Owners of small, awkward gardens with beds, slopes and paved edges want their grass kept short without pushing a mower and without laying a boundary wire. They need a battery-powered robotic lawn mower that they can carry to a lawn, set down, start and leave.

It must find the limits of the grass by itself, turn back from obstacles and not drive off steps. Children and pets may come near, so the blade must stop when the machine is lifted, tipped or taken hold of. Feet must be kept from it as IEC 60335-2-107 asks. It works on damp grass, gets caught in showers, and runs in air of 5 to 30 °C.

It charges from the maker's present charger, which gives 29.4 V and 2.3 A for 25.2 V lithium-ion packs and ends in two spring clips.

The maker is a garden-machinery firm with its own assembly line and test bench. Contract suppliers nearby offer sheet metal, machining, casting, forging, plastics, rubber, welding, wire work, coating and electronics, and catalogue parts are easy to get.

| Target | Value |
|---|---|
| Yearly volume | 4,000 |
| Length × width × height | at most 450 × 400 × 250 mm |
| Mass with battery | at most 9 kg |
| Width of cut | at least 220 mm |
| Height of cut | set by hand, at least 5 mm of range between 40 and 50 mm |
| Clearance under fixed parts | at least 30 mm |
| Slope, up and down | 25° |
| Speed | at least 0.25 m/s |
| Run time | 3 h at a mean draw of 50 W |
| Blade at rest after a stop | within 2 s |
| Lifting load | 120 N upward at each grip |
| Protection | IP44 |

The designer's answer:

**What slopes and turns ask of the wheels**

I size the drive for 7.9 kg, or 77.5 N. On 25° the slope takes 33 N, and rolling in grass at a tenth of the weight takes another 7 N. On wheels of 170 mm that is 40 × 0.085 / 2 = 1.7 N m for each side.

The mower steers by driving its sides at different speeds, so it needs no steering joints. Turning on the spot drags the wheels sideways. With friction of 0.7 and axles 70 mm from the middle, the drag is 77.5 × 0.7 × 0.070 = 3.8 N m. Over a mean track of 290 mm, that and rolling ask about 1.4 N m of each side.

Driving only two wheels would be simpler. If that pair carries half the weight, though, it needs friction of tan 25° / 0.5 = 0.93, which damp grass doesn't give. All four wheels are driven.

**Wheels that overlap beside the blade**

With all wheels on one track, 170 mm wheels need axles about 175 mm apart. The mower would be about 420 mm long, which the brief allows. But the drag in a turn grows by a quarter, and at blade height the solid rims leave a gap of about 43 mm, just where the blade comes closest to the side.

I put the axles 140 mm apart and run the rear wheels outside the front ones, with 2 mm between them. The gap between the rims falls to about 8 mm, and the lugs reach across it. The inner faces of the front wheels are 256 mm apart, so a blade of 244 mm turns 6 mm clear of them.

**One gearmotor and one belt for each side**

Four gearmotors would add about 1 kg and bring the mass to 8.9 kg. The rear pair would also stand where the battery goes. Instead, two 24 V gearmotors lie back to back on the front axle line, and a toothed belt turns each rear axle 1:1.

Each gearmotor gives 2.5 N m rated at 35 rpm and 6 N m peak. Climbing while turning asks about 2.8 N m, which the peak covers for the seconds that a turn takes.

A loop round two 20-tooth pulleys at 140 mm needs 380 mm of belt. The 385 mm belt therefore goes on slack, and an idler on its back takes up the rest. At 6 N m the belt pulls 6 / 0.0159 = 377 N. That happens only with a jammed wheel, and tooth jump is to be tested.

Each 15 mm stainless axle runs in two 6902 bearings, one on each side of its pulley. If the whole weight lands on one rear wheel, 32.5 mm outside the outer bearing, the axle sees 77.5 × 32.5 / 331 = 8 MPa. Side drag at the tread adds up to 77.5 × 0.7 × 85 / 331 = 14 MPa, and the steel yields at about 200. The motor's 8 mm hexagon floats in an 8.2 mm socket, so it passes torque and no wheel load.

**A blade straight on its motor**

An offset motor with a belt would lower the hump, but it needs a second sealed spindle. The height limit doesn't call for that: an upright 80 mm motor leaves the hump at 191 mm. The motor's own bearings carry the blade, so a hard strike loads them directly. Whether they and the shaft stand it must be tested before release, and if they don't, the blade needs a spindle of its own.

The four-armed blade is laser-cut from 1.5 mm stainless 420, hardened and ground. A pin off its lines of symmetry lets it seat one way up only. A set screw on a flat of the shaft sets the height, and the ends of the flat limit it to 42 and 48 mm. An end screw and washer keep the hub on if the set screw loosens.

A relay shorts the motor through 0.47 ohm to brake it. I estimate rest in 1.8 s.

Combs under both ends of the chassis stand 5.5 mm outside the blade's circle and reach down to 35 or 36 mm above the ground. Plates on the belt covers carry the guard on toward the wheels.

**Finding grass and edges**

Satellite positioning needs open sky and a taught map, which doesn't suit a machine that is set down and started. Six capacitive probes, three at each end, feel the grass. Four infrared sensors look for a drop and cut the blade if the ground is missing. A jolt, or a step in drive current, tells of an obstacle.

Touching a handle, pressing a key or tilting past 35° drops the motor relays without the controller.

**A dry box under a loose skin**

Battery, motors and board share one sealed box. The chassis, its inner cover, the side plates and the belt covers are moulded in PA6-GF30, which carries the bearings and screws at walls of about 2.5 to 3 mm. Bearing seats are bored and dowel holes reamed in one holding after moulding, so two dowels line up plate and cover.

The outer shell is moulded in ASA for sun and rain. Its bumper holes run across the mould's pull, so they are drilled. EPDM bumpers pull into them on barbed studs.

The wheels are PA6-GF30 moulded over sintered stainless bushes, so the hub fasteners clamp steel. Pulleys are sintered too, with one flange each so that they can be pressed. Axles are turned and gaskets are die-cut foam.

The handles are die-cast aluminium. With 120 N in the middle of 108 mm between screws, the bow sees 120 × 108 / 4 / 43 = 75 MPa, about half of what the alloy takes before it yields.

**Charging through the wheel nuts**

A socket in the shell would need a cap against wet clippings. The charger's clips go on the rear dome nuts instead. Current passes along each rear axle to a phosphor bronze spring at its inner end. A charger on the nuts also bars a start.

At 50 W for 3 h the pack must hold 150 Wh. Seven cells in series and two in parallel give about 116 Wh, so I take three in parallel: 25.2 × 6.9 = 174 Wh.

**Cables, assembly and service**

Power leads run straight to the board. The finished sensor harness drops into notches in the end walls in slit grommets. The leads of keys and handles join one round cable with a sealed plug on the inner cover. No cable crosses a turning joint.

Each side drive is built on the bench, slid into the chassis from the side and closed with its belt cover. Probes, sensors, blade motor, board and battery follow, then the inner cover, the shell, the wheels and last the blade.

For a new belt, the wheels and four screws free the cover. Then the idler comes off and the rear axle is drawn out.

**Check against the brief**

- Volume, 4,000: met. The larger pieces come from moulds, and the motors, bearings and belts are catalogue parts.
- Size: met, about 385 × 357 × 223 mm over bumpers, nuts and handles.
- Mass: met at 7.9 kg, to be confirmed on the scale. The brakes still to be added must keep within the 1.1 kg left.
- Width of cut: met, 244 mm.
- Height of cut: met, 42 to 48 mm.
- Clearance: met, 34 mm under the probes.
- Slope: torque met, 1.7 of 2.5 N m. Grip and tipping are to be tested. Starts are ramped at 0.6 m/s², because I estimate that the front wheels lift at 1.3 m/s² on 27°.
- Speed: met, π × 0.170 × 35 / 60 = 0.31 m/s.
- Run time: met by a new pack, 174 / 50 = 3.5 h. Once it has lost 14% of its capacity it falls short, so its service life has to be worked out.
- Blade stop, foot guard, and the sensing of grass and obstacles: to be tested.
- Lifting: met for the handles. The shell wall under them and the shell's four screws are to be tested.
- IP44: to be tested. At the blade motor's shaft the model has only the hub's neck in a collar; if water passes, a lip seal must be added.
- Air temperature: to be tested. The sealed box warms by an estimated 20 K and mowing pauses when the pack passes 55 °C, so air above about 35 °C interrupts it.
- Charger: 29.4 V suits seven cells in series. The clips' hold on the nuts and the contact at the axles are to be tested.

Three more weak spots can't stay. There is no brake, so once the relays have dropped, only gear friction holds the mower on a slope, and holding it there is missed. Before release each side must get a brake that closes when the relays drop, stops the mower without lifting a wheel and holds it on 25°, which takes 33 × 0.085 / 2 = 1.4 N m at the axle. The brake's type and place have still to be worked out, since the gearmotors lie only 6 mm apart. The drop sensors sit inboard of the wheels, so at a glancing angle a wheel reaches an edge first. Head on, a stop ramped over 0.5 s takes 78 mm and the sensors lead the front axle by only 70 mm. At full speed the ramp is therefore 8 mm too long, and stopping short of steps is missed. A harder stop has still to be tested, and before release the sensors must cover the tracks of all four wheels and lead the nearest axle by more than the longest stop measured on wet grass at 25°, yet not take the brow of such a slope for a step. The model still lacks the brakes and still has the drop sensors inboard of the wheels, only 70 mm ahead of the front axle.

design.py (build123d, millimetres) builds the pieces and their assembly, and ends with product, the parts list, where each made piece names the folder of its shop programs. Its other words: bodies: what moves as one, the first standing still; joins: how the copies of a body hold; joints: a tree, each at 0 in the pose drawn; holds_by: the pair that keeps a setting, or hand, or load; stops: copies that meet at the end of a range; couples: gears, screws, belts and cables; rolls: how it runs on the floor; cables: drawn only; order: each copy with the way it comes from, and how far; show: about six seconds of the product at work; along: threaded on before the wire is fixed; bends: pressed aside as the other moves; yearly: how many are made in a year; spec: the ratings, loads, sizes and flows of such a product; drives: what moves each axis; tools: tool points with their payload. Part 1 of 3:

FILE: design.py
import functools
import math
from bisect import bisect

from build123d import *


# ---------------------------------------------------------------- running gear (y sizes count outward from the middle)
AXLE_X, AXLE_Z = 70, 85
FRONT_FACE, REAR_FACE = 144, 162  # the rear wheels run outside the front ones and overlap them
FRONT_TURN, REAR_TURN = 304, 56
WHEEL_R, WHEEL_W, WHEEL_WALL, FACE_R, RIM_R = 85, 16, 4, 75.5, 77
LUGS, RIB_T, RIB_KNEE, TAB_T, TAB_ARC, TAB_AT = 16, 3, 6, 2.5, 7, (0.5, 12.5)
RIM_HOLES, RIM_HOLE_D, RIM_HOLE_R = 32, 2, 68
POCKETS, POCKET_TURN, POCKET_AT, POCKET_R, POCKET_EDGE, POCKET_DEPTH = 5, -3, 52, 27, 63, 4.5
RECESS_D, RECESS_DEPTH = 25, 1.5
WHEEL_HUB_D, WHEEL_HUB_L = 28, 11
BUSH_D, BUSH_PLAY, BUSH_LOBES, LOBE_D, LOBE_T = 19, 0.1, 6, 5, 3.5  # the steel bush that is moulded into each wheel

AXLE_D, AXLE_FLATS, COLLAR_D, COLLAR_FLATS, COLLAR_L = 15, 11, 19, 16, 14
JOURNAL_D, AXLE_END_D = AXLE_D + 0.01, AXLE_D - 0.05  # m5 in the bearings; the outer bearing slips over the end
BEARING_D, BEARING_W, BEARING_RING = 28, 7, 19.2  # 6902-2RS
SEAT_D, END_PLAY = BEARING_D + 0.03, 0.2  # the outer rings slip into plate and cover, so no press load passes the balls
SEAL_D, SEAL_W, SEAL_SEAT_D = 24, 5, 23.75  # lip seal 15 x 24 x 5, rubber outside
BELT_L, BELT_PITCH, BELT_W, BELT_BACK, BELT_TOOTH, PITCH_LINE, PULLEY_TEETH = 385, 5, 9, 1.7, 2.1, 0.57, 20  # HTD 385-5M-9
PULLEY_R = round(PULLEY_TEETH * BELT_PITCH / 2 / math.pi - PITCH_LINE, 2)
PULLEY_W, PULLEY_FLANGE_D, PULLEY_FLANGE_T, GROOVE_R, GROOVE_DEPTH = 13, 36, 1.5, 1.7, 2.2
# The idler takes up the belt's 5 mm of fitting slack. Its slot runs at so flat a slant that the belt can't push it back.
IDLER_D, IDLER_W, IDLER_SLEEVE_D, IDLER_TRAVEL, IDLER_SLANT, IDLER_SLOT, IDLER_WEB, NUT_CHANNEL = 20, 10, 10.5, 8, 16, 5.4, 3.5, 8.3
GEAR_SHAFT_D, GEAR_FLATS, SOCKET_L, SOCKET_PILOT, SOCKET_DRILL, SOCKET_MOUTH = 10, 8, 11, 8.4, 14, 10.4  # hexagon drive of the gearmotor
SOCKET_FLATS = GEAR_FLATS + 0.2  # it floats, and passes torque only
PIP_D, PIP_L, CONTACT_T, CONTACT_PRESS, CONTACT_HOLE = 5, 2, 0.4, 0.6, 4.3

TUB_Y = 94
SIDE_GASKET_T, SIDE_GAP = 3, 2  # closed-cell foam, on both faces of a side plate
PLATE_Y, PLATE_T, PLATE_L, PLATE_H, PLATE_R = TUB_Y + SIDE_GAP, 3, 224, 52, 6
SPIGOT_L, GEARBOX_W, GEARBOX_HOLES, GEARBOX_PILOT = 8, 42, 31, 25
PILOT_SEAT_D = GEARBOX_PILOT + 0.02
GEARBOX_Y = PLATE_Y - SPIGOT_L
INNER_BEARING_Y = PLATE_Y + 1
COLLAR_Y = INNER_BEARING_Y + BEARING_W
OUTER_BEARING_Y = COLLAR_Y + COLLAR_L
SEAL_Y = OUTER_BEARING_Y + BEARING_W + 1.5
BELT_Y = COLLAR_Y + COLLAR_L / 2
IDLER_Y, M5_WASHER_T = BELT_Y - IDLER_W / 2, 1
IDLER_BOSS = IDLER_Y - M5_WASHER_T - PLATE_Y
PLATE_FACE = PLATE_Y + PLATE_T
COVER_Y, COVER_DEPTH, COVER_WALL, COVER_L, COVER_H, COVER_R = PLATE_FACE + SIDE_GAP, 21, 2.5, 188, 48, 6
# Blind bosses with brass inserts stand on the side wall. Two hold the plate; four pass through it and hold the belt cover too.
PLATE_SCREWS, COVER_EARS = [(-36, -5), (36, -5)], [(x, z) for x in (-103, 103) for z in (-14, 14)]
# Two dowels put the cover's bearing seats in line with the plate's; their holes are reamed in the same holding as the seats.
DOWELS, DOWEL_D, DOWEL_L, DOWEL_BOSS_D, DOWEL_EAR_T = [(-102, 0), (102, 0)], 4, 12, 9, 6
DOWEL_TIGHT, DOWEL_LOOSE = DOWEL_D - 0.04, DOWEL_D + 0.03
BOSS_D, BOSS_Y, BOSS_HOLE, SLEEVE_D, SEAT_T, INSERT_D, INSERT_L = 9, 103.5, 9.6, 13, 3.5, 5, 8
FRONT_AXLE_Y, REAR_AXLE_Y = GEARBOX_Y + 3, GEARBOX_Y - CONTACT_PRESS
STUD_L, STUD_RELIEF, AXLE_TAP, AXLE_DRILL, CHAMFER = 11, (6.2, 2), 13, 16, 0.5
WINDOW_W = GEARBOX_W + 1
GASKET_SIZE, GASKET_WINDOW = (COVER_L + 4, COVER_H + 3, COVER_R + 1), (COVER_L - 4, COVER_H - 4, COVER_R - 2)

# ---------------------------------------------------------------- lower shell and what stands in it
FLOOR_Z, TUB_WALL, BAY_Z, RIM_Z = 60, 3, 88, 116
TUB_ENDS, TUB_BOW, TUB_CORNER = (-164, 153), 8, 10
BOX_ENDS, BOX_CORNER, RIM_T = (-132, 115), 8, 2.5  # the sealed room
DECK_Z = FLOOR_Z + TUB_WALL
POSTS, POST_Z, POST_D = [(x, s * 53) for x in (-146, 131) for s in (-1, 1)], 112, 15
LID_SCREWS, LID_BOSS_Z = [(x, y) for x in (BOX_ENDS[0] - 7.5, BOX_ENDS[1] + 7.5) for y in (-70, 0, 70)], 113
PILLARS, SEAL_WASHER, SEAL_WASHER_SQUEEZE = [(-12, -83), (-12, 83)], (3.5, 8, 1.5), 0.3  # they hold the middle of the inner cover's long sides down
LID_WALL, LID_Z, DOME_D, DOME_Z = 2.5, 127.5, 84, 168
ROOF_Z = LID_Z - LID_WALL
LID_GASKET_W, LID_GASKET_T, LID_SQUEEZE = 4, 4, 1.3  # closed-cell foam
LID_RIB_Y, LID_RIB_H, CROSS_RIBS, CROSS_RIB_H = 75, 12, (-100, -70), 7
VENT_AT, VENT_HOLE, VENT_SIZE = (34, 42), 6, (12, 0.3)  # over the buzzer
LOOM_AT, LOOM_THREAD, LOOM_THREAD_L, LOOM_GRIP = (-30, -60), 12, 17, 7.5  # M12 x 1 connector, IEC 61076-2-101
BAY_DRAINS, BAY_DRAIN_D = [(x, s * y) for x, y in ((140, 15), (-152, 15)) for s in (-1, 1)], 5
PROBES = [(135, -80), (142, 0), (135, 80), (-146, -80), (-153, 0), (-146, 80)]
PROBE_D, PROBE_L = 10, 26
ELECTRODE_D, ELECTRODE_L, ELECTRODE_THREAD, ELECTRODE_STUD, ELECTRODE_RUN_OUT, ELECTRODE_COLLAR, ELECTRODE_KNURL = 6, 24, 5, 20, 1.5, (8, 1.5), (-12, -4)
# Each stud stands dry: an O-ring seals it below, and a rubber cap grips the boss above.
PROBE_BOSS_D, PROBE_BOSS_Z, PROBE_CAP_D, PROBE_CAP_Z, PROBE_RING, PROBE_GROOVE = 11, DECK_Z + 4, 14, 84, (8, 1), (4, 5.3, 0.75)
DROP_SENSORS, DROP_L = [(x, y) for x in (140, -151) for y in (-35, 35)], 24
DROP_THREAD, SENSOR_PLUG_GRIP, SENSOR_PLUG_L = 15, 6.5, 20  # M8 x 1 connector, IEC 61076-2-104
# A slit grommet lies in a notch of each end wall, so the finished harness is laid in from above; the inner cover's gasket shuts it.
GROMMET_Y, GROMMET_Z, NOTCH_W, NOTCH_DEPTH, NOTCH_TAPER, GROMMET_GRIP = 20, 107, 20, 14, 5, 2.9
GROMMET_LEADS = [(-6, 1.3), (-3, 2), (0, 1.3), (3, 2), (6, 1.3)]  # rows: across, diameter
BATTERY_X, BATTERY_SIZE = -85, (70, 140, 58)
PAD_SIZE, PAD_CORNER = (50, 120, 6), 6
BOARD_Z, BOARD_T, BOARD_ENDS, BOARD_Y, BOARD_HOLE = 80, 1.6, (-46, 45), 78, 62
BOARD_ROWS = (-40, 39)
BOARD_SCREWS = [(x, y) for x in BOARD_ROWS for y in (-72, -22, 22, 72)]
# Ribs stiffen the floor, so that the blade motor's rocking on it lies well above the blade's speed: two cross at its seat, and one runs along each row of the board's bosses.
FLOOR_RIB_T, SEAT_RIB_H, ROW_RIB_H, RIB_IN_WALL = 1.8, 8, 12, 1
# plugs on the board: x, y, turn, ways, pitch (3.96: JST VH, 2.5: JST XH)
PLUGS = {"battery": (-39, -56, 90, 3, 3.96), "blade": (23, -71, 0, 2, 3.96), "right drive": (38, -56, 90, 2, 3.96), "left drive": (38, 58, 90, 2, 3.96),
         "charge": (-39, -35, 90, 2, 3.96), "front sensors": (18, 73, 0, 8, 2.5), "rear sensors": (-40, 42, 90, 9, 2.5), "shell": (-18, 73, 0, 10, 2.5)}

# ---------------------------------------------------------------- cutting unit
BLADE_Z, BLADE_R, BLADE_T, BLADE_ARMS, HEIGHT_TRAVEL = 45, 122, 1.5, 4, 3  # cuts 42 to 48 high
ARM_ROOT, ARM_TIP, EDGE_FROM, EDGE_STEP, EDGE_ANGLE, EDGE_LAND = 19, 9, 70, 4, 25, 0.2
BLADE_BORE, BLADE_HOLE = 20, 5.5
KEY_PIN_D, KEY_PIN_L, KEY_PIN_R, KEY_PIN_TURN, KEY_PIN_HOLE = 3, 10, 18, 210, 3.4  # off the blade's lines of symmetry: upside down it doesn't seat
KEY_PIN_TIGHT = KEY_PIN_D - 0.02  # the pin is pressed into the hub
HUB_D, HUB_T, HUB_NECK_D, HUB_L, HUB_SPIGOT, HUB_HOLES_R = 44, 8, BLADE_BORE - 0.05, 18, BLADE_T - 0.2, 16
MOTOR_Z, MOTOR_D, MOTOR_L, MOTOR_PILOT, MOTOR_HOLES_R, SHAFT_D, SHAFT_L, SHAFT_FLAT, SHAFT_TAP = 72, 58, 80, 22, 21, 8, 30, 3, 9
SET_SCREW_Z, SET_SCREW_TURN = HUB_T / 2, 45
MOTOR_SEAT_Z, ORING, ORING_GROOVE = MOTOR_Z - 4, (50, 2), (24.9, 27.6, 1.5)  # the ring runs outside the screws
# The guard: a comb under each end of the floor lets grass through and keeps toes out; the belt covers carry it on toward the wheels.
GUARD_R, GUARD_Z, GUARD_X = BLADE_R + 5.5, 36, 82
TOOTH_FIRST, TOOTH_PITCH, TOOTH_T, TOOTH_RAKE, TOOTH_LENGTHS = 8, 13.5, (3, 2.2), 0.3, (18, 10, 9, 16, 20, 22)  # root and tip; the lengths clear sensors and screws
SKID = [(FLOOR_Z, 1), (39, 3.5), (35, 11)]  # the two teeth beside a middle probe meet an edging before it does. Rows: z, how far short of the floor's end

# ---------------------------------------------------------------- upper shell
SHELL_WALL, SKIRT_Z, SKIRT_DRAFT = 3.5, 38, 2
# An arch is an oval about x, z. Rows: y, its radius; "outer" and "inner" lengthen it toward the end and toward the middle.
FRONT_ARCH = dict(x=78, z=87, outer=-5, inner=-2, rows=[(0, 76), (40, 80), (60, 85), (80, 94), (100, 113), (122, 120), (136, 117), (144, 110), (149, 100), (154, 93), (180, 89)])
REAR_ARCH = dict(x=-76, z=93, outer=-14, inner=7, rows=[(0, 70), (65, 75), (95, 85), (125, 103), (153, 118), (165, 116), (172, 111), (177, 102), (180, 94)])
# The hump between them. Rows: y, nose, tail, rise above HUMP_Z.
HUMP_Z, HUMP_FULL = 80, 2.1
HUMP = [(0, 171, 176, 111), (15, 167, 176, 110), (30, 158, 175, 107), (45, 150, 174, 101), (60, 143, 172, 95), (80, 135, 169, 89), (100, 125, 163, 85), (125, 110, 140, 74), (180, 80, 80, 50)]
CREASE_BLEND, HUMP_BLEND = 5, 14
SKIN_ROWS = [*range(0, 121, 10), 128, 134, 139, 143, 146, 149, 153, 158, 163, 168, 172, 175, 178, 180]
FRONT_LIP = dict(x=66, z=87, long=113, high=108, y=122)  # the wheel openings, cut from y outward
REAR_LIP = dict(x=-59, z=80, long=117, high=118, y=150)
LIP_CUSP = 14
OVAL = dict(at=(-11, 130), long=16, wide=9, turn=42)
DRAIN = dict(at=(-3, 100), slots=3, pitch=10, size=(7, 4), turn=-28)
SHELL_BOSS_D, SHELL_BOSS_FLOOR = 9, 3
KEYS_X, KEY_D, KEY_T, KEY_BUTTON_D, KEY_LAMPS, KEY_SINK = (64, -44), 44, 1, 20, 29, 3.2  # start/stop in front and on/off behind, in round seats on the hump
KEY_LEAD_Y, KEY_LEAD_D = 13, 2.5
JUNCTION_AT, JUNCTION_SIZE, JUNCTION_EYE, JUNCTION_LUG_T, LOOM_D = (-100, 0, 158), (14, 22, 9), 11.5, 3, 6  # the shell's four leads join one round cable
# Each lead of the shell but the rear key's is wedged between two pegs. Rows: x, y, the way it runs, its diameter
LEAD_GRIPS, GRIP_DEPTH, GRIP_PEG = [(5, KEY_LEAD_Y, 0, KEY_LEAD_D), (-46, -105, 90, 1.3), (-46, 105, 90, 1.3)], 12, 3

HANDLE_AT, HANDLE_TOE = (7, 137, 204), 16
HANDLE_SPAN, HANDLE_RISE, HANDLE_SECTION, HANDLE_SCREWS = 124, 15.5, (9, 7), 108
HANDLE_TAP, HANDLE_DRILL = 7.5, 8.7
FOOT_AT, FOOT_L, FOOT_W, FOOT_Z, FOOT_PLAY = 58, 20, 11, 3.5, 0.7

# Bumpers. Rows: y, height. The upper edge is in two runs, which meet in a notch beside the peak.
BUMPER_T, BUMPER_END_T, BUMPER_TAPER, BUMPER_LAP = 6, 3, 20, 4
FRONT_BUMPER = dict(way=1, end=147, lower=[(0, 46), (20, 46.5), (35, 49), (52, 57), (69, 71), (80, 81), (91, 86), (100, 83), (108, 76), (127, 71), (141, 77), (149, 86), (154, 100)],
                    peak=[(0, 85), (9, 81), (19, 69)], upper=[(19, 69), (29, 73), (40, 80), (50, 89), (60, 98), (72, 106), (84, 109), (103, 105), (125, 103), (154, 106)], studs=[(0, 64), (68, 93), (118, 89), (135, 90)])
REAR_BUMPER = dict(way=-1, end=175, lower=[(0, 46), (25, 46.5), (45, 49), (65, 57), (86, 72), (102, 85), (116, 91), (128, 89), (140, 86), (155, 83), (168, 85), (177, 90), (183, 100)],
                   peak=[(0, 85), (9, 81), (19, 69)], upper=[(19, 69), (34, 73), (50, 82), (63, 93), (76, 103), (92, 111), (108, 115), (130, 112), (153, 110), (183, 113)], studs=[(0, 64), (80, 94), (143, 99), (160, 98)])
STUD_D, BARB_D, BARB_L, BARB_SQUEEZE = 5, 7.5, 6, 0.3  # pulled through from inside


def tan(degrees):
    return math.tan(math.radians(degrees))


def polar(r, degrees):
    return r * math.cos(math.radians(degrees)), r * math.sin(math.radians(degrees))


def profile(*points, plane=Plane.XZ):
    """A closed outline; a point with a third number is rounded to that radius."""
    with BuildSketch(plane) as sketch:
        with BuildLine():
            Polyline(*(p[:2] for p in points), close=True)
        make_face()
        for p in points:
            if len(p) > 2:
                fillet(sketch.vertices().sort_by_distance(p[:2])[0], p[2])
    return sketch.sketch


def rounded(length, width, radius, z=0, at=(0, 0)):
    with BuildSketch(Plane.XY.offset(z)) as sketch:
        with Locations(at):
            RectangleRounded(length, width, radius)
    return sketch.sketch


def turned(*points):
    """A round body about z, from its half section."""
    with BuildPart() as part:
        revolve(profile(*points), Axis.Z)
    return part.part


def peg(d, root, tip, draft=1.0):
    """A boss or a core pin of diameter d at its tip, which thickens toward its root."""
    return turned((0, root), (d / 2 + abs(tip - root) * tan(draft), root), (d / 2, tip), (0, tip))


def rib(length, thick, root, tip, draft=0.75):
    with BuildPart() as part:
        grow = 2 * abs(tip - root) * tan(draft)
        with BuildSketch(Plane.XY.offset(root)):
            Rectangle(length + grow, thick + grow)
        with BuildSketch(Plane.XY.offset(tip)):
            Rectangle(length, thick)
        loft(ruled=True)
    return part.part


def double_d(d, flats, z=0):
    with BuildSketch(Plane.XY.offset(z)) as sketch:
        Circle(d / 2)
        Rectangle(2 * d, flats, mode=Mode.INTERSECT)
    return sketch.sketch


# ================================================================ the skin
def faired(rows, y):
    """The sizes of a table at |y|, on curves that pass through its rows and never overshoot them."""
    y = abs(y)
    k = min(bisect([r[0] for r in rows], y), len(rows) - 1) - 1
    rate = lambda i, c: (rows[i + 1][c] - rows[i][c]) / (rows[i + 1][0] - rows[i][0])

    def slope(i, c):
        if i in (0, len(rows) - 1):
            return rate(i - 1, c) if i else 0
        p, q = rate(i - 1, c), rate(i, c)
        return 2 * p * q / (p + q) if p * q > 0 else 0

    h = rows[k + 1][0] - rows[k][0]
    t = (y - rows[k][0]) / h
    return [(1 + 2 * t) * (1 - t) ** 2 * rows[k][c] + t * (1 - t) ** 2 * h * slope(k, c) + t * t * (3 - 2 * t) * rows[k + 1][c] + t * t * (t - 1) * h * slope(k + 1, c) for c in range(1, len(rows[0]))]


@functools.cache
def ovals(y):
    """Rear arch, front arch and hump at y: centre x and z, reach backward and forward, height, fullness."""
    (rear,), (front,), (nose, tail, rise) = faired(REAR_ARCH["rows"], y), faired(FRONT_ARCH["rows"], y), faired(HUMP, y)
    return [(REAR_ARCH["x"], REAR_ARCH["z"], rear + REAR_ARCH["outer"], rear + REAR_ARCH["inner"], rear, 2),
            (FRONT_ARCH["x"], FRONT_ARCH["z"], front + FRONT_ARCH["inner"], front + FRONT_ARCH["outer"], front, 2),
            (0, HUMP_Z, tail, nose, rise, HUMP_FULL)]


def gaps(x, y, z, lean=tan(SKIRT_DRAFT) / HUMP[0][1]):
    """About how far a point lies outside each of the three ovals."""
    x *= 1 + (z - HUMP_Z) * lean
    return [((abs((x - cx) / (ahead if x > cx else behind)) ** n + (max(z - cz, 0) / high) ** n) ** (1 / n) - 1) * high for cx, cz, behind, ahead, high, n in ovals(y)]


def outside(x, y, z):
    """About how far a point lies outside the skin: the three ovals, with blends where they meet."""
    blend = lambda a, b, size: min(a, b) - size / 3 * max(1 - abs(a - b) / (2 * size), 0) ** 3
    rear, front, hump = gaps(x, y, z)
    return blend(blend(rear, front, CREASE_BLEND), hump, HUMP_BLEND)


def crossing(f, low, high):
    """Where f turns from negative to positive."""
    for _ in range(19):
        middle = (low + high) / 2
        low, high = (middle, high) if f(middle) < 0 else (low, middle)
    return low


def skin_normal(x, y, z, step=0.25):
    return Vector(outside(x + step, y, z) - outside(x - step, y, z), outside(x, y + step, z) - outside(x, y - step, z), outside(x, y, z + step) - outside(x, y, z - step)).normalized()


def skin_x(way, y, z):
    return way * crossing(lambda x: outside(way * x, y, z), 60, 220)


def skin_z(x, y):
    return crossing(lambda z: outside(x, y, z), HUMP_Z, 230)


@functools.cache
def skin_section(y, count=26):
    """Points and normals of the section at y, from nose to tail; they crowd at the crease between the arches."""
    spot = lambda r, a: (r * math.cos(a), y, SKIRT_Z + r * math.sin(a))
    ray = lambda a: spot(crossing(lambda r: outside(*spot(r, a)), 40, 260), a)
    crease = crossing(lambda a: (g := gaps(*ray(a)))[1] - g[0], 1, 2)
    shares = [(k > 0, abs(k) / count) for k in range(-count, count + 1)]
    points = [ray(crease + (math.pi * behind - crease) * (0.3 * u + 1.4 * u ** 2 - 0.7 * u ** 3)) for behind, u in shares]
    return [(Vector(p), skin_normal(*p)) for p in points]


@functools.cache
def skin(depth=0):
    """All that lies under the shell's outer face, or under a face so much deeper: one loft from side to side."""
    half = [[p - n * depth for p, n in skin_section(y)] for y in SKIN_ROWS]
    rows = [[Vector(p.X, -p.Y, p.Z) for p in row] for row in half[:0:-1]] + half
    sections = [Wire([Edge.make_spline(row, parameters=list(range(len(row))))]) for row in rows]
    return Solid.extrude(Shell.make_loft(sections).face(), (0, 0, -250 - 5 * depth))


def both_sides(rows, lift=0):
    return [(-y, z + lift) for y, z in rows[:0:-1]] + [(y, z + lift) for y, z in rows]


def wheel_opening(lip):
    with BuildSketch(Plane.XZ) as sketch:
        with Locations((lip["x"], lip["z"])):
            Ellipse(lip["long"], lip["high"])
        with Locations((lip["x"], lip["z"] + 4)):
            Rectangle(400, 400, align=(Align.CENTER, Align.MIN), mode=Mode.INTERSECT)
        corners = sketch.vertices().sort_by(Axis.X)
        a, b = corners[0], corners[-1]
        Polygon((a.X - 12, -300), (b.X + 12, -300), (b.X, b.Y), (a.X, a.Y), align=None)
    return sketch.sketch


@functools.cache
def wheel_openings():
    """What is cut away over the wheels of both sides; the cusp between the two openings is rounded."""
    with BuildSketch() as both:
        add([Plane.XZ.to_local_coords(wheel_opening(lip)) for lip in (FRONT_LIP, REAR_LIP)])
        fillet(both.vertices().sort_by_distance((0, FRONT_LIP["z"] + FRONT_LIP["high"]))[0], LIP_CUSP)
    with BuildPart() as part:
        extrude(Plane.XZ.offset(FRONT_LIP["y"]) * Plane.XZ.to_local_coords(wheel_opening(FRONT_LIP)), REAR_LIP["y"] - FRONT_LIP["y"], dir=(0, -1, 0))
        extrude(Plane.XZ.offset(REAR_LIP["y"]) * both.sketch, 120, dir=(0, -1, 0))
        mirror(about=Plane.XZ)
    return part.part


@functools.cache
def below_rim(bumper_way):
    """What lies under the shell's lower edge at one end; this edge hides behind the bumper."""
    rows = both_sides((FRONT_BUMPER if bumper_way > 0 else REAR_BUMPER)["lower"][:-1], BUMPER_LAP)
    with BuildPart() as part:
        with BuildSketch(Plane.YZ):
            with BuildLine():
                Spline(*rows)
                Polyline(rows[-1], (280, rows[-1][1]), (280, -320), (-280, -320), (-280, rows[0][1]), rows[0])
            make_face()
        extrude(amount=280 * bumper_way)
    return part.part


def handle_place(side):
    x, y, z = HANDLE_AT
    return Location((x, side * y, z), (0, 0, -side * HANDLE_TOE))


def handle_screw_places():
    return [handle_place(side) * Pos(end * HANDLE_SCREWS / 2, 0) for side in (-1, 1) for end in (-1, 1)]


def key_place(x):
    """The floor of a key's seat."""
    top = Vector(x, 0, skin_z(x, 0))
    normal = skin_normal(*top)
    return Plane(top - normal * KEY_SINK, x_dir=(normal.Z, 0, -normal.X), z_dir=normal).location


def key_lead(x):
    """Where a key's lead passes its seat."""
    return (key_place(x) * Pos(0, math.copysign(KEY_LEAD_Y, x))).position


def oval_plug(long, wide, low, high, draft):
    """An oval cutter that widens upward."""
    with BuildPart() as part:
        for z in (low, high):
            with BuildSketch(Plane.XY.offset(z)):
                Ellipse(long + z * tan(draft), wide + z * tan(draft))
        loft(ruled=True)
    return part.part


def key_well(x, grow):
    seat, r = Plane(key_place(x)), KEY_D / 2 + 0.7
    with BuildPart() as part:
        with Locations(seat.origin):
            add(oval_plug(r * seat.z_dir.Z + grow, r + grow, -14, 12, 4))
        split(bisect_by=seat.offset(-grow), keep=Keep.TOP)
    return part.part


@functools.cache
def shell_cuts():
    """Seats, openings and holes that are sunk from the outside."""
    cuts = [cut for x in KEYS_X for cut in (key_well(x, 0), Pos(key_lead(x)) * rib(6, 4, 3, -7, 2))]
    for side in (-1, 1):
        x, y = OVAL["at"]
        cuts.append(Location((x, side * y, skin_z(x, y)), (0, 0, side * OVAL["turn"])) * oval_plug(OVAL["long"], OVAL["wide"], -16, 24, 3))
        for k in range(DRAIN["slots"]):
            x, y, _ = Vector(DRAIN["at"]) + Vector(polar((k - (DRAIN["slots"] - 1) / 2) * DRAIN["pitch"], DRAIN["turn"]))
            cuts.append(Location((x, side * y, skin_z(x, y)), (0, 0, side * DRAIN["turn"])) * rib(*DRAIN["size"], 6, -8, 3))
        cuts += [handle_place(side) * Pos(end * FOOT_AT, 0) * oval_plug(FOOT_L / 2 + FOOT_PLAY, FOOT_W / 2 + FOOT_PLAY, 0, 12, 3) for end in (-1, 1)]
    return cuts + [place * peg(4.4, 1, -SHELL_WALL - 1) for place in handle_screw_places()]


@functools.cache
def shell_pads():
    """Bosses and the walls behind the seats, on the inside."""
    x, y, z = JUNCTION_AT
    pads = [Pos(x, y) * (peg(7, skin_z(x, y) + 4, z) - peg(2.7, z - 1, z + 11.5, 0.5)), *(key_well(at, SHELL_WALL) for at in KEYS_X)]
    pads += [handle_place(side) * Pos(end * FOOT_AT, 0) * oval_plug(FOOT_L / 2 + SHELL_WALL, FOOT_W / 2 + SHELL_WALL, -SHELL_WALL, 10, 3) for side in (-1, 1) for end in (-1, 1)]
    for x, y in POSTS:
        top = skin_z(x, y)
        gussets = [Pos(math.copysign(12, x), 0) * rib(24, 1.5, top + 12, POST_Z + 4, 0.6), rib(1.5, 18, top + 12, POST_Z + 4, 0.6)]
        pads.append(Pos(x, y) * (peg(SHELL_BOSS_D, top + 8, POST_Z, 0.75) + gussets - peg(3.1, POST_Z - 1, top - SHELL_BOSS_FLOOR - 3, 0.5)))
    for x, y, turn, d in LEAD_GRIPS:
        grip = Location((x, y, skin_z(x, y) - GRIP_DEPTH), (0, 0, turn))
        pads += [grip * Pos(0, s * (d + GRIP_PEG + 0.1) / 2) * peg(GRIP_PEG, GRIP_DEPTH, -4) for s in (-1, 1)]
    return pads


def stud_places(bumper):
    """Where the studs pass the shell's outer face, pointing inward."""
    way = bumper["way"]
    return [Plane((skin_x(way, y, z), y, z), z_dir=(-way, 0, 0)).location for y, z in both_sides(bumper["studs"])]


def shell_trims():
    """What lies beyond the shell's edges."""
    return [below_rim(1), below_rim(-1), wheel_openings()]


@functools.cache
def shell_room():
    with BuildPart() as part:
        add(skin(SHELL_WALL))
        add(shell_pads(), mode=Mode.SUBTRACT)
    return part.part


def make_shell():
    with BuildPart() as shell:
        add(skin())
        for cut in (shell_room(), *shell_trims(), shell_cuts()):
            add(cut, mode=Mode.SUBTRACT)
        with Locations(*stud_places(FRONT_BUMPER), *stud_places(REAR_BUMPER)):
            Cylinder(STUD_D / 2, 16, mode=Mode.SUBTRACT)
    return shell.part


def bumper_plan(bumper):
    """All that lies behind the bumper's upright outer face."""
    way, half = bumper["way"], []
    for y in [*(y for y in SKIN_ROWS if y < bumper["end"] - 1), bumper["end"]]:
        x = skin_x(way, y, HUMP_Z)
        n = skin_normal(x, y, HUMP_Z)
        thick = BUMPER_END_T + (BUMPER_T - BUMPER_END_T) * min((bumper["end"] - y) / BUMPER_TAPER, 1)
        half.append((x + thick * n.X, y + thick * n.Y))
    line = [(x, -y) for x, y in half[:0:-1]] + half
    (x, y), back = half[-1], way * 100
    with BuildPart() as part:
        with BuildSketch():
            with BuildLine():
                Spline(*line)
                Polyline((x, y), (back, y + 10), (back, -y - 10), (x, -y))
            make_face()
        extrude(amount=160, dir=(0, 0, 1))
    return part.part


def barbed_stud(place):
    """Its ledge lies parallel to the shell's inner face, and presses on it all round."""
    n, r = skin_normal(*place.position), BARB_D / 2
    rim = (SHELL_WALL + r * math.hypot(n.Y, n.Z)) / abs(n.X) + 0.6
    with BuildPart() as stud:
        add(place * turned((0, 0), (r, 0), (r, rim), (1.5, rim + BARB_L), (0, rim + BARB_L)))
        split(bisect_by=Plane(place.position - n * (SHELL_WALL - BARB_SQUEEZE), z_dir=-n), keep=Keep.TOP)
        add(place * turned((0, -3), (STUD_D / 2, -3), (STUD_D / 2, rim), (0, rim)))
    return stud.part


def bumper_band(bumper):
    """The wavy band between the bumper's edges, outside the shell, with its studs."""
    way, lower, upper = bumper["way"], both_sides(bumper["lower"]), bumper["upper"]
    with BuildPart() as part:
        with BuildSketch(Plane.YZ.offset(way * 130)):
            with BuildLine():
                Spline(*lower)
                Spline(*both_sides(bumper["peak"]))
                for side in (-1, 1):
                    Spline(*[(side * y, z) for y, z in upper])
                    Line((side * upper[-1][0], upper[-1][1]), (side * lower[-1][0], lower[-1][1]))
            make_face()
        extrude(amount=90, dir=(way, 0, 0))
        add(skin(), mode=Mode.SUBTRACT)
        add(wheel_openings(), mode=Mode.SUBTRACT)
        for place in stud_places(bumper):
            add(barbed_stud(place))
    return part.part


def make_bumper(bumper):
    with BuildPart() as part:
        add(bumper_band(bumper))
        add(bumper_plan(bumper), mode=Mode.INTERSECT)
    return part.part


def make_front_bumper():
    return make_bumper(FRONT_BUMPER)


def make_rear_bumper():
    return make_bumper(REAR_BUMPER)


def handle_casting():
    with BuildPart() as handle:
        with BuildLine(Plane.XZ) as bow:
            ThreePointArc((-HANDLE_SPAN / 2, FOOT_Z + 1), (0, HANDLE_RISE), (HANDLE_SPAN / 2, FOOT_Z + 1))
        with BuildSketch(Plane(bow.line @ 0, x_dir=(0, 1, 0), z_dir=bow.line % 0)):
            Ellipse(HANDLE_SECTION[0] / 2, HANDLE_SECTION[1] / 2)
        sweep()
        for end in (-1, 1):
            with BuildSketch(Plane.XZ):
                with Locations((end * FOOT_AT, FOOT_Z)):
                    Ellipse(FOOT_L / 2, FOOT_W / 2)
                    Rectangle(FOOT_L, FOOT_W, align=(Align.CENTER, Align.MAX), mode=Mode.INTERSECT)
            revolve(axis=Axis((0, 0, FOOT_Z), (1, 0, 0)))
        sole = FOOT_W * tan(1)  # draft on the soles
        extrude(profile((0, 0), (FOOT_W, sole), (FOOT_W, -FOOT_W), (-FOOT_W, -FOOT_W), (-FOOT_W, sole), plane=Plane.YZ), HANDLE_SPAN, both=True, mode=Mode.SUBTRACT)
    return handle.part


def make_handle():
    with BuildPart() as handle:
        add(handle_casting())
        with Locations((-HANDLE_SCREWS / 2, 0), (HANDLE_SCREWS / 2, 0)):
            add(turned((0, 0), (2, 0), (2, HANDLE_TAP), (1.65, HANDLE_TAP), (1.65, HANDLE_DRILL), (0, HANDLE_DRILL + 1)), mode=Mode.SUBTRACT)
    return handle.part


# ================================================================ wheels (outer face at z = 0)
def wheel_pocket(grow):
    """One D-shaped pocket with rounded walls; grown by the wall, it is the bulge behind it."""
    def dish(r):
        floor = -POCKET_DEPTH - grow
        if grow:
            return turned((0, -1), (r + grow - 0.5, -1), (r + grow - 4.5, floor, 4), (0, floor))
        return turned((0, 1), (r + 2, 1), (r + 2, 0), (r - 0.5, 0, 2.5), (r - 3.5, floor, 2.5), (0, floor))
    with BuildPart() as part:
        with Locations((POCKET_AT, 0)):
            add(dish(POCKET_R), rotation=(0, 0, 20))
        add(dish(POCKET_EDGE), rotation=(0, 0, 180), mode=Mode.INTERSECT)
    return part.part


def wheel_lug():
    """A cross rib with its two tabs."""
    with BuildPart() as part:
        add(turned((FACE_R - 1, -WHEEL_W), (WHEEL_R, -WHEEL_W), (WHEEL_R - 0.7, -RIB_KNEE), (FACE_R - 1, -0.5)), rotation=(0, 0, 180))
        add(Pos(WHEEL_R, 0) * rib(40, RIB_T - 0.6, -WHEEL_W, 0, 1), mode=Mode.INTERSECT)
        for start in TAB_AT:
            revolve(profile((RIM_R - 1, -WHEEL_W), (WHEEL_R, -WHEEL_W), (WHEEL_R - 0.7 * TAB_T / (WHEEL_W - RIB_KNEE), TAB_T - WHEEL_W), (RIM_R - 1, TAB_T - WHEEL_W), plane=Plane.XZ.rotated((0, 0, start))), Axis.Z, TAB_ARC)
    return part.part


BUSH_L = WHEEL_HUB_L - RECESS_DEPTH
LOBE_Z = -WHEEL_HUB_L + (BUSH_L - LOBE_T) / 2


def bush_lobes():
    with BuildSketch() as lobes:
        Circle(BUSH_D / 2)
        with PolarLocations(BUSH_D / 2, BUSH_LOBES):
            Circle(LOBE_D / 2)
    return lobes.sketch


def bush_bore(z=0):
    return double_d(AXLE_END_D + BUSH_PLAY, AXLE_FLATS + BUSH_PLAY, z)


def bush_body():
    with BuildPart() as body:
        with BuildSketch(Plane.XY.offset(-WHEEL_HUB_L)):
            Circle(BUSH_D / 2)
        extrude(amount=BUSH_L)
        extrude(Pos(0, 0, LOBE_Z) * bush_lobes(), LOBE_T)
    return body.part


def make_wheel_bush():
    """The hub's screw or nut clamps it to the axle's shoulders, steel on steel; its lobes key it in the wheel."""
    with BuildPart() as bush:
        add(bush_body())
        extrude(bush_bore(), -WHEEL_HUB_L, mode=Mode.SUBTRACT)
    return bush.part


def wheel_disc():
    with BuildPart() as wheel:
        revolve(profile((0, -RECESS_DEPTH), (RECESS_D / 2 - 0.3, -RECESS_DEPTH), (RECESS_D / 2, 0, 0.8), (FACE_R, 0, 1.5), (RIM_R, -WHEEL_W), (RIM_R - WHEEL_WALL, -WHEEL_W), (FACE_R - WHEEL_WALL + 0.3, -WHEEL_WALL, 1.5),
                        (WHEEL_HUB_D / 2 + 0.2, -WHEEL_WALL, 1.5), (WHEEL_HUB_D / 2, -WHEEL_HUB_L), (0, -WHEEL_HUB_L)), Axis.Z)
        with PolarLocations((FACE_R + WHEEL_HUB_D / 2 - 3) / 2, POCKETS, POCKET_TURN + 180 / POCKETS):  # spokes on the back
            add(rib(FACE_R - WHEEL_HUB_D / 2 - 1, 1.6, -2, 1 - WHEEL_HUB_L, 1))
        with PolarLocations(0, POCKETS, POCKET_TURN):
            add(wheel_pocket(WHEEL_WALL))
            add(wheel_pocket(0), mode=Mode.SUBTRACT)
        with PolarLocations(0, LUGS):
            add(wheel_lug())
        with PolarLocations(RIM_HOLE_R, RIM_HOLES):
            add(peg(RIM_HOLE_D, 0, -WHEEL_W), mode=Mode.SUBTRACT)
    return wheel.part


def make_wheel():
    with BuildPart() as wheel:
        add(wheel_disc())
        add(bush_body(), mode=Mode.SUBTRACT)
    return wheel.part


def hub_place(side, x, y, turn=0):
    """On an axle line, with z pointing outward."""
    return Plane((x, side * y, AXLE_Z), x_dir=(1, 0, 0), z_dir=(0, side, 0)).location * Rot(0, 0, turn)


# ================================================================ drive units (z points outward)
def side_place(side, y):
    """Midway between the axles, with y pointing up."""
    return hub_place(side, 0, y, 90 + 90 * side)


def belt_run(height):
    """Slope and length of the belt's straight run from the idler, with its axis at that height, to a pulley."""
    across, apart = PULLEY_R + BELT_BACK + IDLER_D / 2, math.hypot(AXLE_X, height)
    return math.asin(across / apart) - math.atan2(height, AXLE_X), math.sqrt(apart ** 2 - across ** 2)


def belt_length(height):
    slope, run = belt_run(height)
    return PULLEY_TEETH * BELT_PITCH + 2 * AXLE_X + 2 * run + 2 * slope * (PULLEY_R + BELT_BACK + IDLER_D / 2)


IDLER_HEIGHT = round(crossing(lambda height: BELT_L - belt_length(height), 0, 20), 1)
IDLER_PLACE = Location((0, IDLER_HEIGHT, 0), (0, 0, IDLER_SLANT))


def idler_slot(width, radius, root, tip):
    """A body as long as the idler's travel and so wide at its tip, which thickens toward its root."""
    with BuildPart() as part:
        loft([rounded(2 * IDLER_TRAVEL + width + 1.5 + grow, width + grow, radius, z) for z, grow in ((root, 2 * abs(tip - root) * tan(0.75)), (tip, 0))], ruled=True)
    return IDLER_PLACE * part.part


def axle_lines():
    return Locations((-AXLE_X, 0), (AXLE_X, 0))


def boss_socket(low, high):
    """Room for a boss of the side wall, with a lead-in, and above it the hole for its screw."""
    r = BOSS_HOLE / 2
    return [turned((0, low), (r + 0.6, low), (r + 0.15, low + 0.5), (r, high), (0, high)), peg(4.4, high, high + SEAT_T)]


def make_side_plate(stock=0):
    """stock: what the moulding leaves in the diameters that are bored and reamed."""
    seat, boss_top, ring, boss = INNER_BEARING_Y - PLATE_Y, COLLAR_Y - PLATE_Y - 0.3, PILOT_SEAT_D / 2, BOSS_Y - PLATE_Y
    b, left = SEAT_D / 2, stock / 2
    lip_l, lip_h, lip_r = COVER_L - 2 * COVER_WALL - 0.5, COVER_H - 2 * COVER_WALL - 0.5, COVER_R - COVER_WALL - 0.2
    with BuildPart() as plate:
        extrude(rounded(PLATE_L, PLATE_H, PLATE_R), PLATE_T)
        loft([rounded(lip_l - less, lip_h - less, lip_r, z) for z, less in ((PLATE_T, 0), (PLATE_T + 4, 0.2))], ruled=True)  # lip that guides the belt cover
        loft([rounded(lip_l - less, lip_h - less, lip_r - 1.5, z) for z, less in ((PLATE_T, 3.2), (PLATE_T + 4, 3))], ruled=True, mode=Mode.SUBTRACT)
        with axle_lines():
            add(peg(BEARING_D + 6, PLATE_T, boss_top))
            add(peg(BEARING_D + 4, 0, -SPIGOT_L))
            with PolarLocations(GEARBOX_HOLES / math.sqrt(2), 4, 45):
                add(peg(9, 0, -SPIGOT_L))
                add(Pos(-5.3, 0) * rib(3.6, 2.2, 0, 1 - SPIGOT_L))
                add(peg(4.3, -SPIGOT_L, PLATE_T), mode=Mode.SUBTRACT)
            add(turned((0, -SPIGOT_L), (ring + 0.5, -SPIGOT_L), (ring - left, 0.5 + left - SPIGOT_L), (ring - left, seat), (b - left, seat), (b - left, boss_top - 0.5 - left), (b + 0.5, boss_top), (0, boss_top)), mode=Mode.SUBTRACT)
        # the idler's boss; its nut slides in a channel on the back
        add(idler_slot(NUT_CHANNEL + 5, 4, PLATE_T, IDLER_BOSS))
        add(idler_slot(NUT_CHANNEL, 1.5, 0, IDLER_BOSS - IDLER_WEB), mode=Mode.SUBTRACT)
        add(idler_slot(IDLER_SLOT, 2.5, IDLER_BOSS - IDLER_WEB, IDLER_BOSS), mode=Mode.SUBTRACT)
        with Locations(*DOWELS):
            add([peg(DOWEL_BOSS_D, PLATE_T, PLATE_T + SIDE_GAP - 0.3), peg(DOWEL_BOSS_D, 0, 0.3 - SIDE_GAP)])
            Hole((DOWEL_TIGHT - stock) / 2)
        with Locations(*PLATE_SCREWS, *COVER_EARS):  # sleeves that set the gaskets' squeeze
            add(peg(SLEEVE_D, 0, -SIDE_GAP))
        with Locations(*PLATE_SCREWS):
            add(peg(SLEEVE_D, PLATE_T, boss + SEAT_T))
            add(boss_socket(-SIDE_GAP, boss), mode=Mode.SUBTRACT)
        with Locations(*COVER_EARS):
            add(peg(SLEEVE_D, PLATE_T, PLATE_T + SIDE_GAP))
            add(boss_socket(-SIDE_GAP, PLATE_T + SIDE_GAP), mode=Mode.SUBTRACT)
    return plate.part


def make_belt_cover(stock=0):
    seat, seal, top, boss = OUTER_BEARING_Y - COVER_Y, SEAL_Y - COVER_Y, COVER_DEPTH - COVER_WALL, BOSS_Y - COVER_Y
    lean, b, s, floor = 2 * tan(1.5), BEARING_D / 2, SEAL_SEAT_D / 2, seat + BEARING_W + END_PLAY
    outline = lambda z, inset: rounded(COVER_L - 2 * inset - z * lean, COVER_H - 2 * inset - z * lean, COVER_R - inset - z * lean / 2, z)
    with BuildPart() as cover:
        loft([outline(z, 0) for z in (0, COVER_DEPTH)], ruled=True)
        fillet(cover.edges().group_by(Axis.Z)[-1], 3)
        for x, y in COVER_EARS:
            with Locations((x, y)):
                add(peg(SLEEVE_D, 0, boss + SEAT_T))
                add([Pos(-math.copysign(6.5, x), s * 3.5) * rib(7, 2.5, 0, boss + SEAT_T) for s in (-1, 1)])
                add(boss_socket(0, boss), mode=Mode.SUBTRACT)
        for x, y in DOWELS:
            with Locations((x, y)):
                add(peg(DOWEL_BOSS_D, 0, DOWEL_EAR_T))
                add([Pos(-math.copysign(6, x), s * 2.6) * rib(7, 2.5, 0, DOWEL_EAR_T) for s in (-1, 1)])
                Hole((DOWEL_LOOSE - stock) / 2)
        wall, tip = 2 - COVER_H / 2, GUARD_Z - AXLE_Z
        for way in (-1, 1):  # guard plates, each with a sloping gusset
            add(Pos(way * GUARD_X, (wall + tip) / 2) * rib(2.2, wall - tip, 0, COVER_DEPTH - 3))
            extrude(profile((way * GUARD_X, wall), (way * (GUARD_X + 10), wall), (way * (GUARD_X + 0.5), tip + 1), (way * GUARD_X, tip + 1), plane=Plane.XY), COVER_WALL, dir=(0, 0, 1))
        loft([outline(z, COVER_WALL) for z in (0, top)], ruled=True, mode=Mode.SUBTRACT)
        with axle_lines():
            add(turned((0, seat + 0.3), (b + 3, seat + 0.3), (b + 3.1, top), (b + 3.1, COVER_DEPTH), (b + 3, seal), (s + 3, seal + 2), (s + 2.9, seal + SEAL_W), (0, seal + SEAL_W)))
            add(turned((0, seat), (SEAT_D / 2 + 0.8, seat), ((SEAT_D - stock) / 2, seat + 0.8 + stock / 2), ((SEAT_D - stock) / 2, floor), (s - 1.1, floor), (s - 1.1, seal), (s, seal), (s, seal + SEAL_W - 0.5),
                       (s + 0.5, seal + SEAL_W), (0, seal + SEAL_W)), mode=Mode.SUBTRACT)
    return cover.part


def make_side_gasket():
    with BuildPart() as gasket:
        with BuildSketch():
            RectangleRounded(*GASKET_SIZE)
            RectangleRounded(*GASKET_WINDOW, mode=Mode.SUBTRACT)
        extrude(amount=SIDE_GASKET_T)
    return gasket.part


def axle_sizes(start, face):
    """From an axle's inner end: where its collar begins and ends, where the wheel's flats begin and end."""
    return COLLAR_Y - start, COLLAR_Y + COLLAR_L - start, face - WHEEL_HUB_L - start, round(face - RECESS_DEPTH - 0.2 - start, 1)


def axle_flats(start, face):
    collar, collar_end, shoulder, end = axle_sizes(start, face)
    with BuildPart() as cutters:
        for flats, low, high in ((COLLAR_FLATS, collar, collar_end), (AXLE_FLATS, shoulder, end)):
            with Locations(*[(0, s * (flats / 2 + 3), (low + high) / 2) for s in (-1, 1)]):
                Box(30, 6, high - low)
    return cutters.part


def axle_outline(start, face):
    """The half section from the inner bearing's seat, over the collar, to the wheel's seat."""
    collar, collar_end, _, end = axle_sizes(start, face)
    r, e, c, seat = JOURNAL_D / 2, AXLE_END_D / 2, COLLAR_D / 2, collar_end + BEARING_W
    return [(r, collar), (c - CHAMFER, collar), (c, collar + CHAMFER), (c, collar_end - CHAMFER), (c - CHAMFER, collar_end), (r, collar_end), (r, seat), (e, seat + 1), (e, end - CHAMFER), (e - CHAMFER, end)]


def make_front_axle():
    end, r, pilot, mouth = axle_sizes(FRONT_AXLE_Y, FRONT_FACE)[3], JOURNAL_D / 2, SOCKET_PILOT / 2, SOCKET_MOUTH / 2
    with BuildPart() as axle:
        revolve(profile((0, SOCKET_DRILL + pilot / tan(70)), (pilot, SOCKET_DRILL), (pilot, mouth - pilot), (mouth, 0), (r - CHAMFER, 0), (r, CHAMFER), *axle_outline(FRONT_AXLE_Y, FRONT_FACE),
                        (4.2, end), (4, end - 0.2), (4, end - AXLE_TAP), (3.4, end - AXLE_TAP), (3.4, end - AXLE_DRILL), (0, end - AXLE_DRILL - 3.4 / tan(70))), Axis.Z)
        add(axle_flats(FRONT_AXLE_Y, FRONT_FACE), mode=Mode.SUBTRACT)
        with BuildSketch():
            RegularPolygon(SOCKET_FLATS / 2, 6, major_radius=False)
        extrude(amount=SOCKET_L, mode=Mode.SUBTRACT)
    return axle.part


def make_rear_axle():
    """The pip at its inner end runs on the charge contact."""
    end, r, pip, neck = axle_sizes(REAR_AXLE_Y, REAR_FACE)[3], JOURNAL_D / 2, PIP_D / 2, STUD_RELIEF[0] / 2
    relief, tip = end + STUD_RELIEF[1], end + STUD_L
    with BuildPart() as axle:
        revolve(profile((0, 0), (pip - CHAMFER, 0), (pip, CHAMFER), (pip, PIP_L), (r - CHAMFER, PIP_L), (r, PIP_L + CHAMFER), *axle_outline(REAR_AXLE_Y, REAR_FACE),
                        (neck, end), (neck, relief), (4, relief), (4, tip - 0.8), (3.2, tip), (0, tip)), Axis.Z)
        add(axle_flats(REAR_AXLE_Y, REAR_FACE), mode=Mode.SUBTRACT)
    return axle.part


def pulley_teeth():
    with BuildSketch() as teeth:
        Circle(PULLEY_R)
        with PolarLocations(PULLEY_R - GROOVE_DEPTH + GROOVE_R + 1, PULLEY_TEETH):
            SlotCenterToCenter(2, 2 * GROOVE_R, mode=Mode.SUBTRACT)
    return teeth.sketch


def pulley_bore():
    """The flats drive; retaining compound fills the play."""
    return double_d(COLLAR_D + 0.12, COLLAR_FLATS + 0.12)


def make_pulley():
    """The two pulleys of a belt carry their flanges on opposite sides."""
    with BuildPart() as pulley:
        extrude(pulley_teeth(), PULLEY_W)
        Cylinder(PULLEY_FLANGE_D / 2, PULLEY_FLANGE_T, align=(Align.CENTER, Align.CENTER, Align.MIN))
        extrude(pulley_bore(), PULLEY_W, mode=Mode.SUBTRACT)
    return pulley.part


def belt_outline(r):
    """A line of the belt, r from the pulleys' axes: round both, and under the idler."""
    slope, under = math.degrees(belt_run(IDLER_HEIGHT)[0]), PULLEY_R + BELT_BACK + IDLER_D / 2 - r
    (px, py, _), (ix, iy, _) = Vector(AXLE_X, 0) + polar(r, 90 + slope), Vector(0, IDLER_HEIGHT) + polar(under, slope - 90)
    with BuildSketch() as outline:
        with BuildLine():
            Line((-AXLE_X, -r), (AXLE_X, -r))
            ThreePointArc((-ix, iy), (0, IDLER_HEIGHT - under), (ix, iy))
            for way in (-1, 1):
                ThreePointArc((way * AXLE_X, -r), (way * (AXLE_X + r), 0), (way * px, py))
                Line((way * px, py), (way * ix, iy))
        make_face()
    return outline.sketch


def make_belt():
    slope, run = belt_run(IDLER_HEIGHT)
    tooth = PULLEY_R - BELT_TOOTH + 1.5
    with BuildPart() as belt:
        with BuildSketch():
            add(belt_outline(PULLEY_R + BELT_BACK))
            add(belt_outline(PULLEY_R), mode=Mode.SUBTRACT)
            with Locations((0, -tooth)):  # teeth on the straight runs only
                with GridLocations(BELT_PITCH, 0, 2 * AXLE_X // BELT_PITCH - 3, 1):
                    Circle(1.5)
            for way in (-1, 1):
                with Locations(Location((way * AXLE_X, 0), way * math.degrees(slope))):
                    with Locations(*[(-way * k * BELT_PITCH, tooth) for k in range(2, int(run // BELT_PITCH) + 1)]):
                        Circle(1.5)
        extrude(amount=BELT_W / 2, both=True)
    return belt.part


def make_idler_sleeve():
    return turned((2.5, 0), (IDLER_SLEEVE_D / 2, 0), (IDLER_SLEEVE_D / 2, IDLER_W), (2.5, IDLER_W))


def make_idler_roller():
    bore, r = IDLER_SLEEVE_D / 2 + 0.03, IDLER_D / 2
    return turned((bore, 0.2), (r, 0.2, 0.3), (r, IDLER_W - 0.2, 0.3), (bore, IDLER_W - 0.2))


def contact_outline():
    a = GEARBOX_HOLES / 2
    return [(-4, -4, 2), (a - 5, -4, 1.5), (a - 5, -a - 5, 3), (a + 5, -a - 5, 3), (a + 5, a + 5, 3), (a - 5, a + 5, 3), (a - 5, 4, 1.5), (-4, 4, 2)]


def make_charge_contact():
    """Its tongue presses on the rear axle's end, which brings the charging current in from the dome nut."""
    with BuildPart() as contact:
        extrude(profile(*contact_outline(), plane=Plane.XY), CONTACT_T, dir=(0, 0, 1))
        with Locations(*[(GEARBOX_HOLES / 2, s * GEARBOX_HOLES / 2) for s in (-1, 1)]):
            Hole(CONTACT_HOLE / 2)
    return contact.part


GEARMOTOR_L = GEARBOX_Y - 3

def make_gearmotor():
    w = GEARBOX_W
    with BuildPart() as case:
        extrude(rounded(w, w, 4), -22)
        add(turned((0, 2), (GEARBOX_PILOT / 2 - 0.4, 2), (GEARBOX_PILOT / 2 - 0.01, 1.6), (GEARBOX_PILOT / 2 - 0.01, -22), (18, -22), (18, -33), (w / 2, -33, 1), (w / 2, 6 - GEARMOTOR_L, 1), (17, 6 - GEARMOTOR_L),
                   (17, -GEARMOTOR_L, 1), (0, -GEARMOTOR_L)))
        add(turned((0, 2), (GEAR_SHAFT_D / 2, 2), (GEAR_SHAFT_D / 2, -16), (0, -16)), mode=Mode.SUBTRACT)
        with GridLocations(GEARBOX_HOLES, GEARBOX_HOLES, 2, 2):
            Hole(2, 8)
    return case.part


def make_gearmotor_shaft():
    root = FRONT_AXLE_Y - GEARBOX_Y - 0.5
    with BuildPart() as shaft:
        add(turned((0, -15.9), (GEAR_SHAFT_D / 2 - 0.02, -15.9), (GEAR_SHAFT_D / 2 - 0.02, root), (0, root)))
        with BuildSketch(Plane.XY.offset(root)):
            RegularPolygon(GEAR_FLATS / 2, 6, major_radius=False)
        extrude(amount=SOCKET_L - 0.5)
        chamfer(shaft.edges().group_by(Axis.Z)[-1], 0.5)
    return shaft.part


def make_bearing_outer():
    return turned((BEARING_RING / 2 + 0.05, 0.3), (12.3, 0.3), (12.3, 0), (BEARING_D / 2 - 0.3, 0), (BEARING_D / 2, 0.3), (BEARING_D / 2, BEARING_W - 0.3), (BEARING_D / 2 - 0.3, BEARING_W), (12.3, BEARING_W),
                  (12.3, BEARING_W - 0.3), (BEARING_RING / 2 + 0.05, BEARING_W - 0.3))


def make_bearing_inner():
    return turned((AXLE_D / 2, 0.4), (AXLE_D / 2 + 0.4, 0), (BEARING_RING / 2, 0), (BEARING_RING / 2, BEARING_W), (AXLE_D / 2 + 0.4, BEARING_W), (AXLE_D / 2, BEARING_W - 0.4))


def make_lip_seal():
    r, s = AXLE_D / 2 - 0.15, SEAL_D / 2
    return turned((s - 1.5, 0), (s, 0), (s, SEAL_W), (r + 0.6, SEAL_W), (r + 0.6, 2.5), (r, 1.5), (r + 0.6, 0.6), (r + 1.6, 0.6), (r + 1.6, SEAL_W - 1.5), (s - 1.5, SEAL_W - 1.5))


# ================================================================ lower shell and inner cover
def tub_outline(z, end_inset, side_inset):
    """Straight sides and bowed ends."""
    rear, front, y = TUB_ENDS[0] + end_inset, TUB_ENDS[1] - end_inset, TUB_Y - side_inset
    with BuildSketch(Plane.XY.offset(z)) as sketch:
        with BuildLine():
            ThreePointArc((front - TUB_BOW, -y), (front, 0), (front - TUB_BOW, y))
            Line((front - TUB_BOW, y), (rear + TUB_BOW, y))
            ThreePointArc((rear + TUB_BOW, y), (rear, 0), (rear + TUB_BOW, -y))
            Line((rear + TUB_BOW, -y), (front - TUB_BOW, -y))
        make_face()
        fillet(sketch.vertices(), TUB_CORNER - side_inset)
    return sketch.sketch


def box_outline(z, grow, longer=0):
    """The rim of the sealed room, grown all round."""
    return rounded(BOX_ENDS[1] - BOX_ENDS[0] + 2 * (grow + longer), 2 * (TUB_Y + grow), BOX_CORNER + grow, z, (sum(BOX_ENDS) / 2, 0))


def side_wall(z):
    return RIM_T + (RIM_Z - z) * tan(0.6)


def grommet_places():
    """Beside the middle of each end wall's rim, with z pointing outward and y up."""
    return [Plane((x - way * (RIM_T / 2 - 0.05), GROMMET_Y, RIM_Z), x_dir=(0, way, 0), z_dir=(way, 0, 0)).location for x, way in zip(BOX_ENDS, (-1, 1))]


def notch(grow, top=0):
    """The outline of a grommet's notch, grown at its sides and floor."""
    half, floor = NOTCH_W / 2 + grow, -NOTCH_DEPTH - grow
    side = [(half + top * tan(NOTCH_TAPER), top), (half + floor * tan(NOTCH_TAPER), floor, 2 + grow)]
    return profile(*[(-p[0], *p[1:]) for p in side], *side[::-1], plane=Plane.XY)


def guard_tooth(way, y, rows):
    """It hangs under the floor, clear of the blade's circle. Rows: z, how far from the middle it ends."""
    start = math.sqrt(GUARD_R ** 2 - (abs(y) - TOOTH_T[0] / 2) ** 2)
    with BuildPart() as tooth:
        for z, end in rows:
            down = (FLOOR_Z - z) / (FLOOR_Z - GUARD_Z)
            with BuildSketch(Plane.XY.offset(z)):
                with Locations((way * (start + 0.4 * down + end) / 2, y)):
                    RectangleRounded(end - start - 0.4 * down, TOOTH_T[0] + (TOOTH_T[1] - TOOTH_T[0]) * down, 0.8)
        loft(ruled=True)
    return tooth.part


def guard_teeth():
    teeth = [guard_tooth(way, s * TOOTH_FIRST, [(z, abs(end) - short) for z, short in SKID]) for way, end in zip((-1, 1), TUB_ENDS) for s in (-1, 1)]
    for k, length in enumerate(TOOTH_LENGTHS, 1):
        y = TOOTH_FIRST + k * TOOTH_PITCH
        end = math.sqrt(GUARD_R ** 2 - (y - TOOTH_T[0] / 2) ** 2) + length
        teeth += [guard_tooth(way, s * y, [(FLOOR_Z, end), (GUARD_Z, end - TOOTH_RAKE * length)]) for way in (-1, 1) for s in (-1, 1)]
    return teeth


def side_windows(side):
    """The two openings of one side wall, for a drive unit."""
    with BuildPart() as part:
        with axle_lines():
            add(Solid.make_loft([rounded(WINDOW_W + g, WINDOW_W + g, 4, z).wire() for z, g in ((-4, 0), (0, 0.15))], ruled=True))
    return hub_place(side, 0, TUB_Y) * part.part


def boss_places(spots, y):
    return [side_place(side, y) * Pos(spot) for side in (-1, 1) for spot in spots]


CUP_R = MOTOR_D / 2 + 1
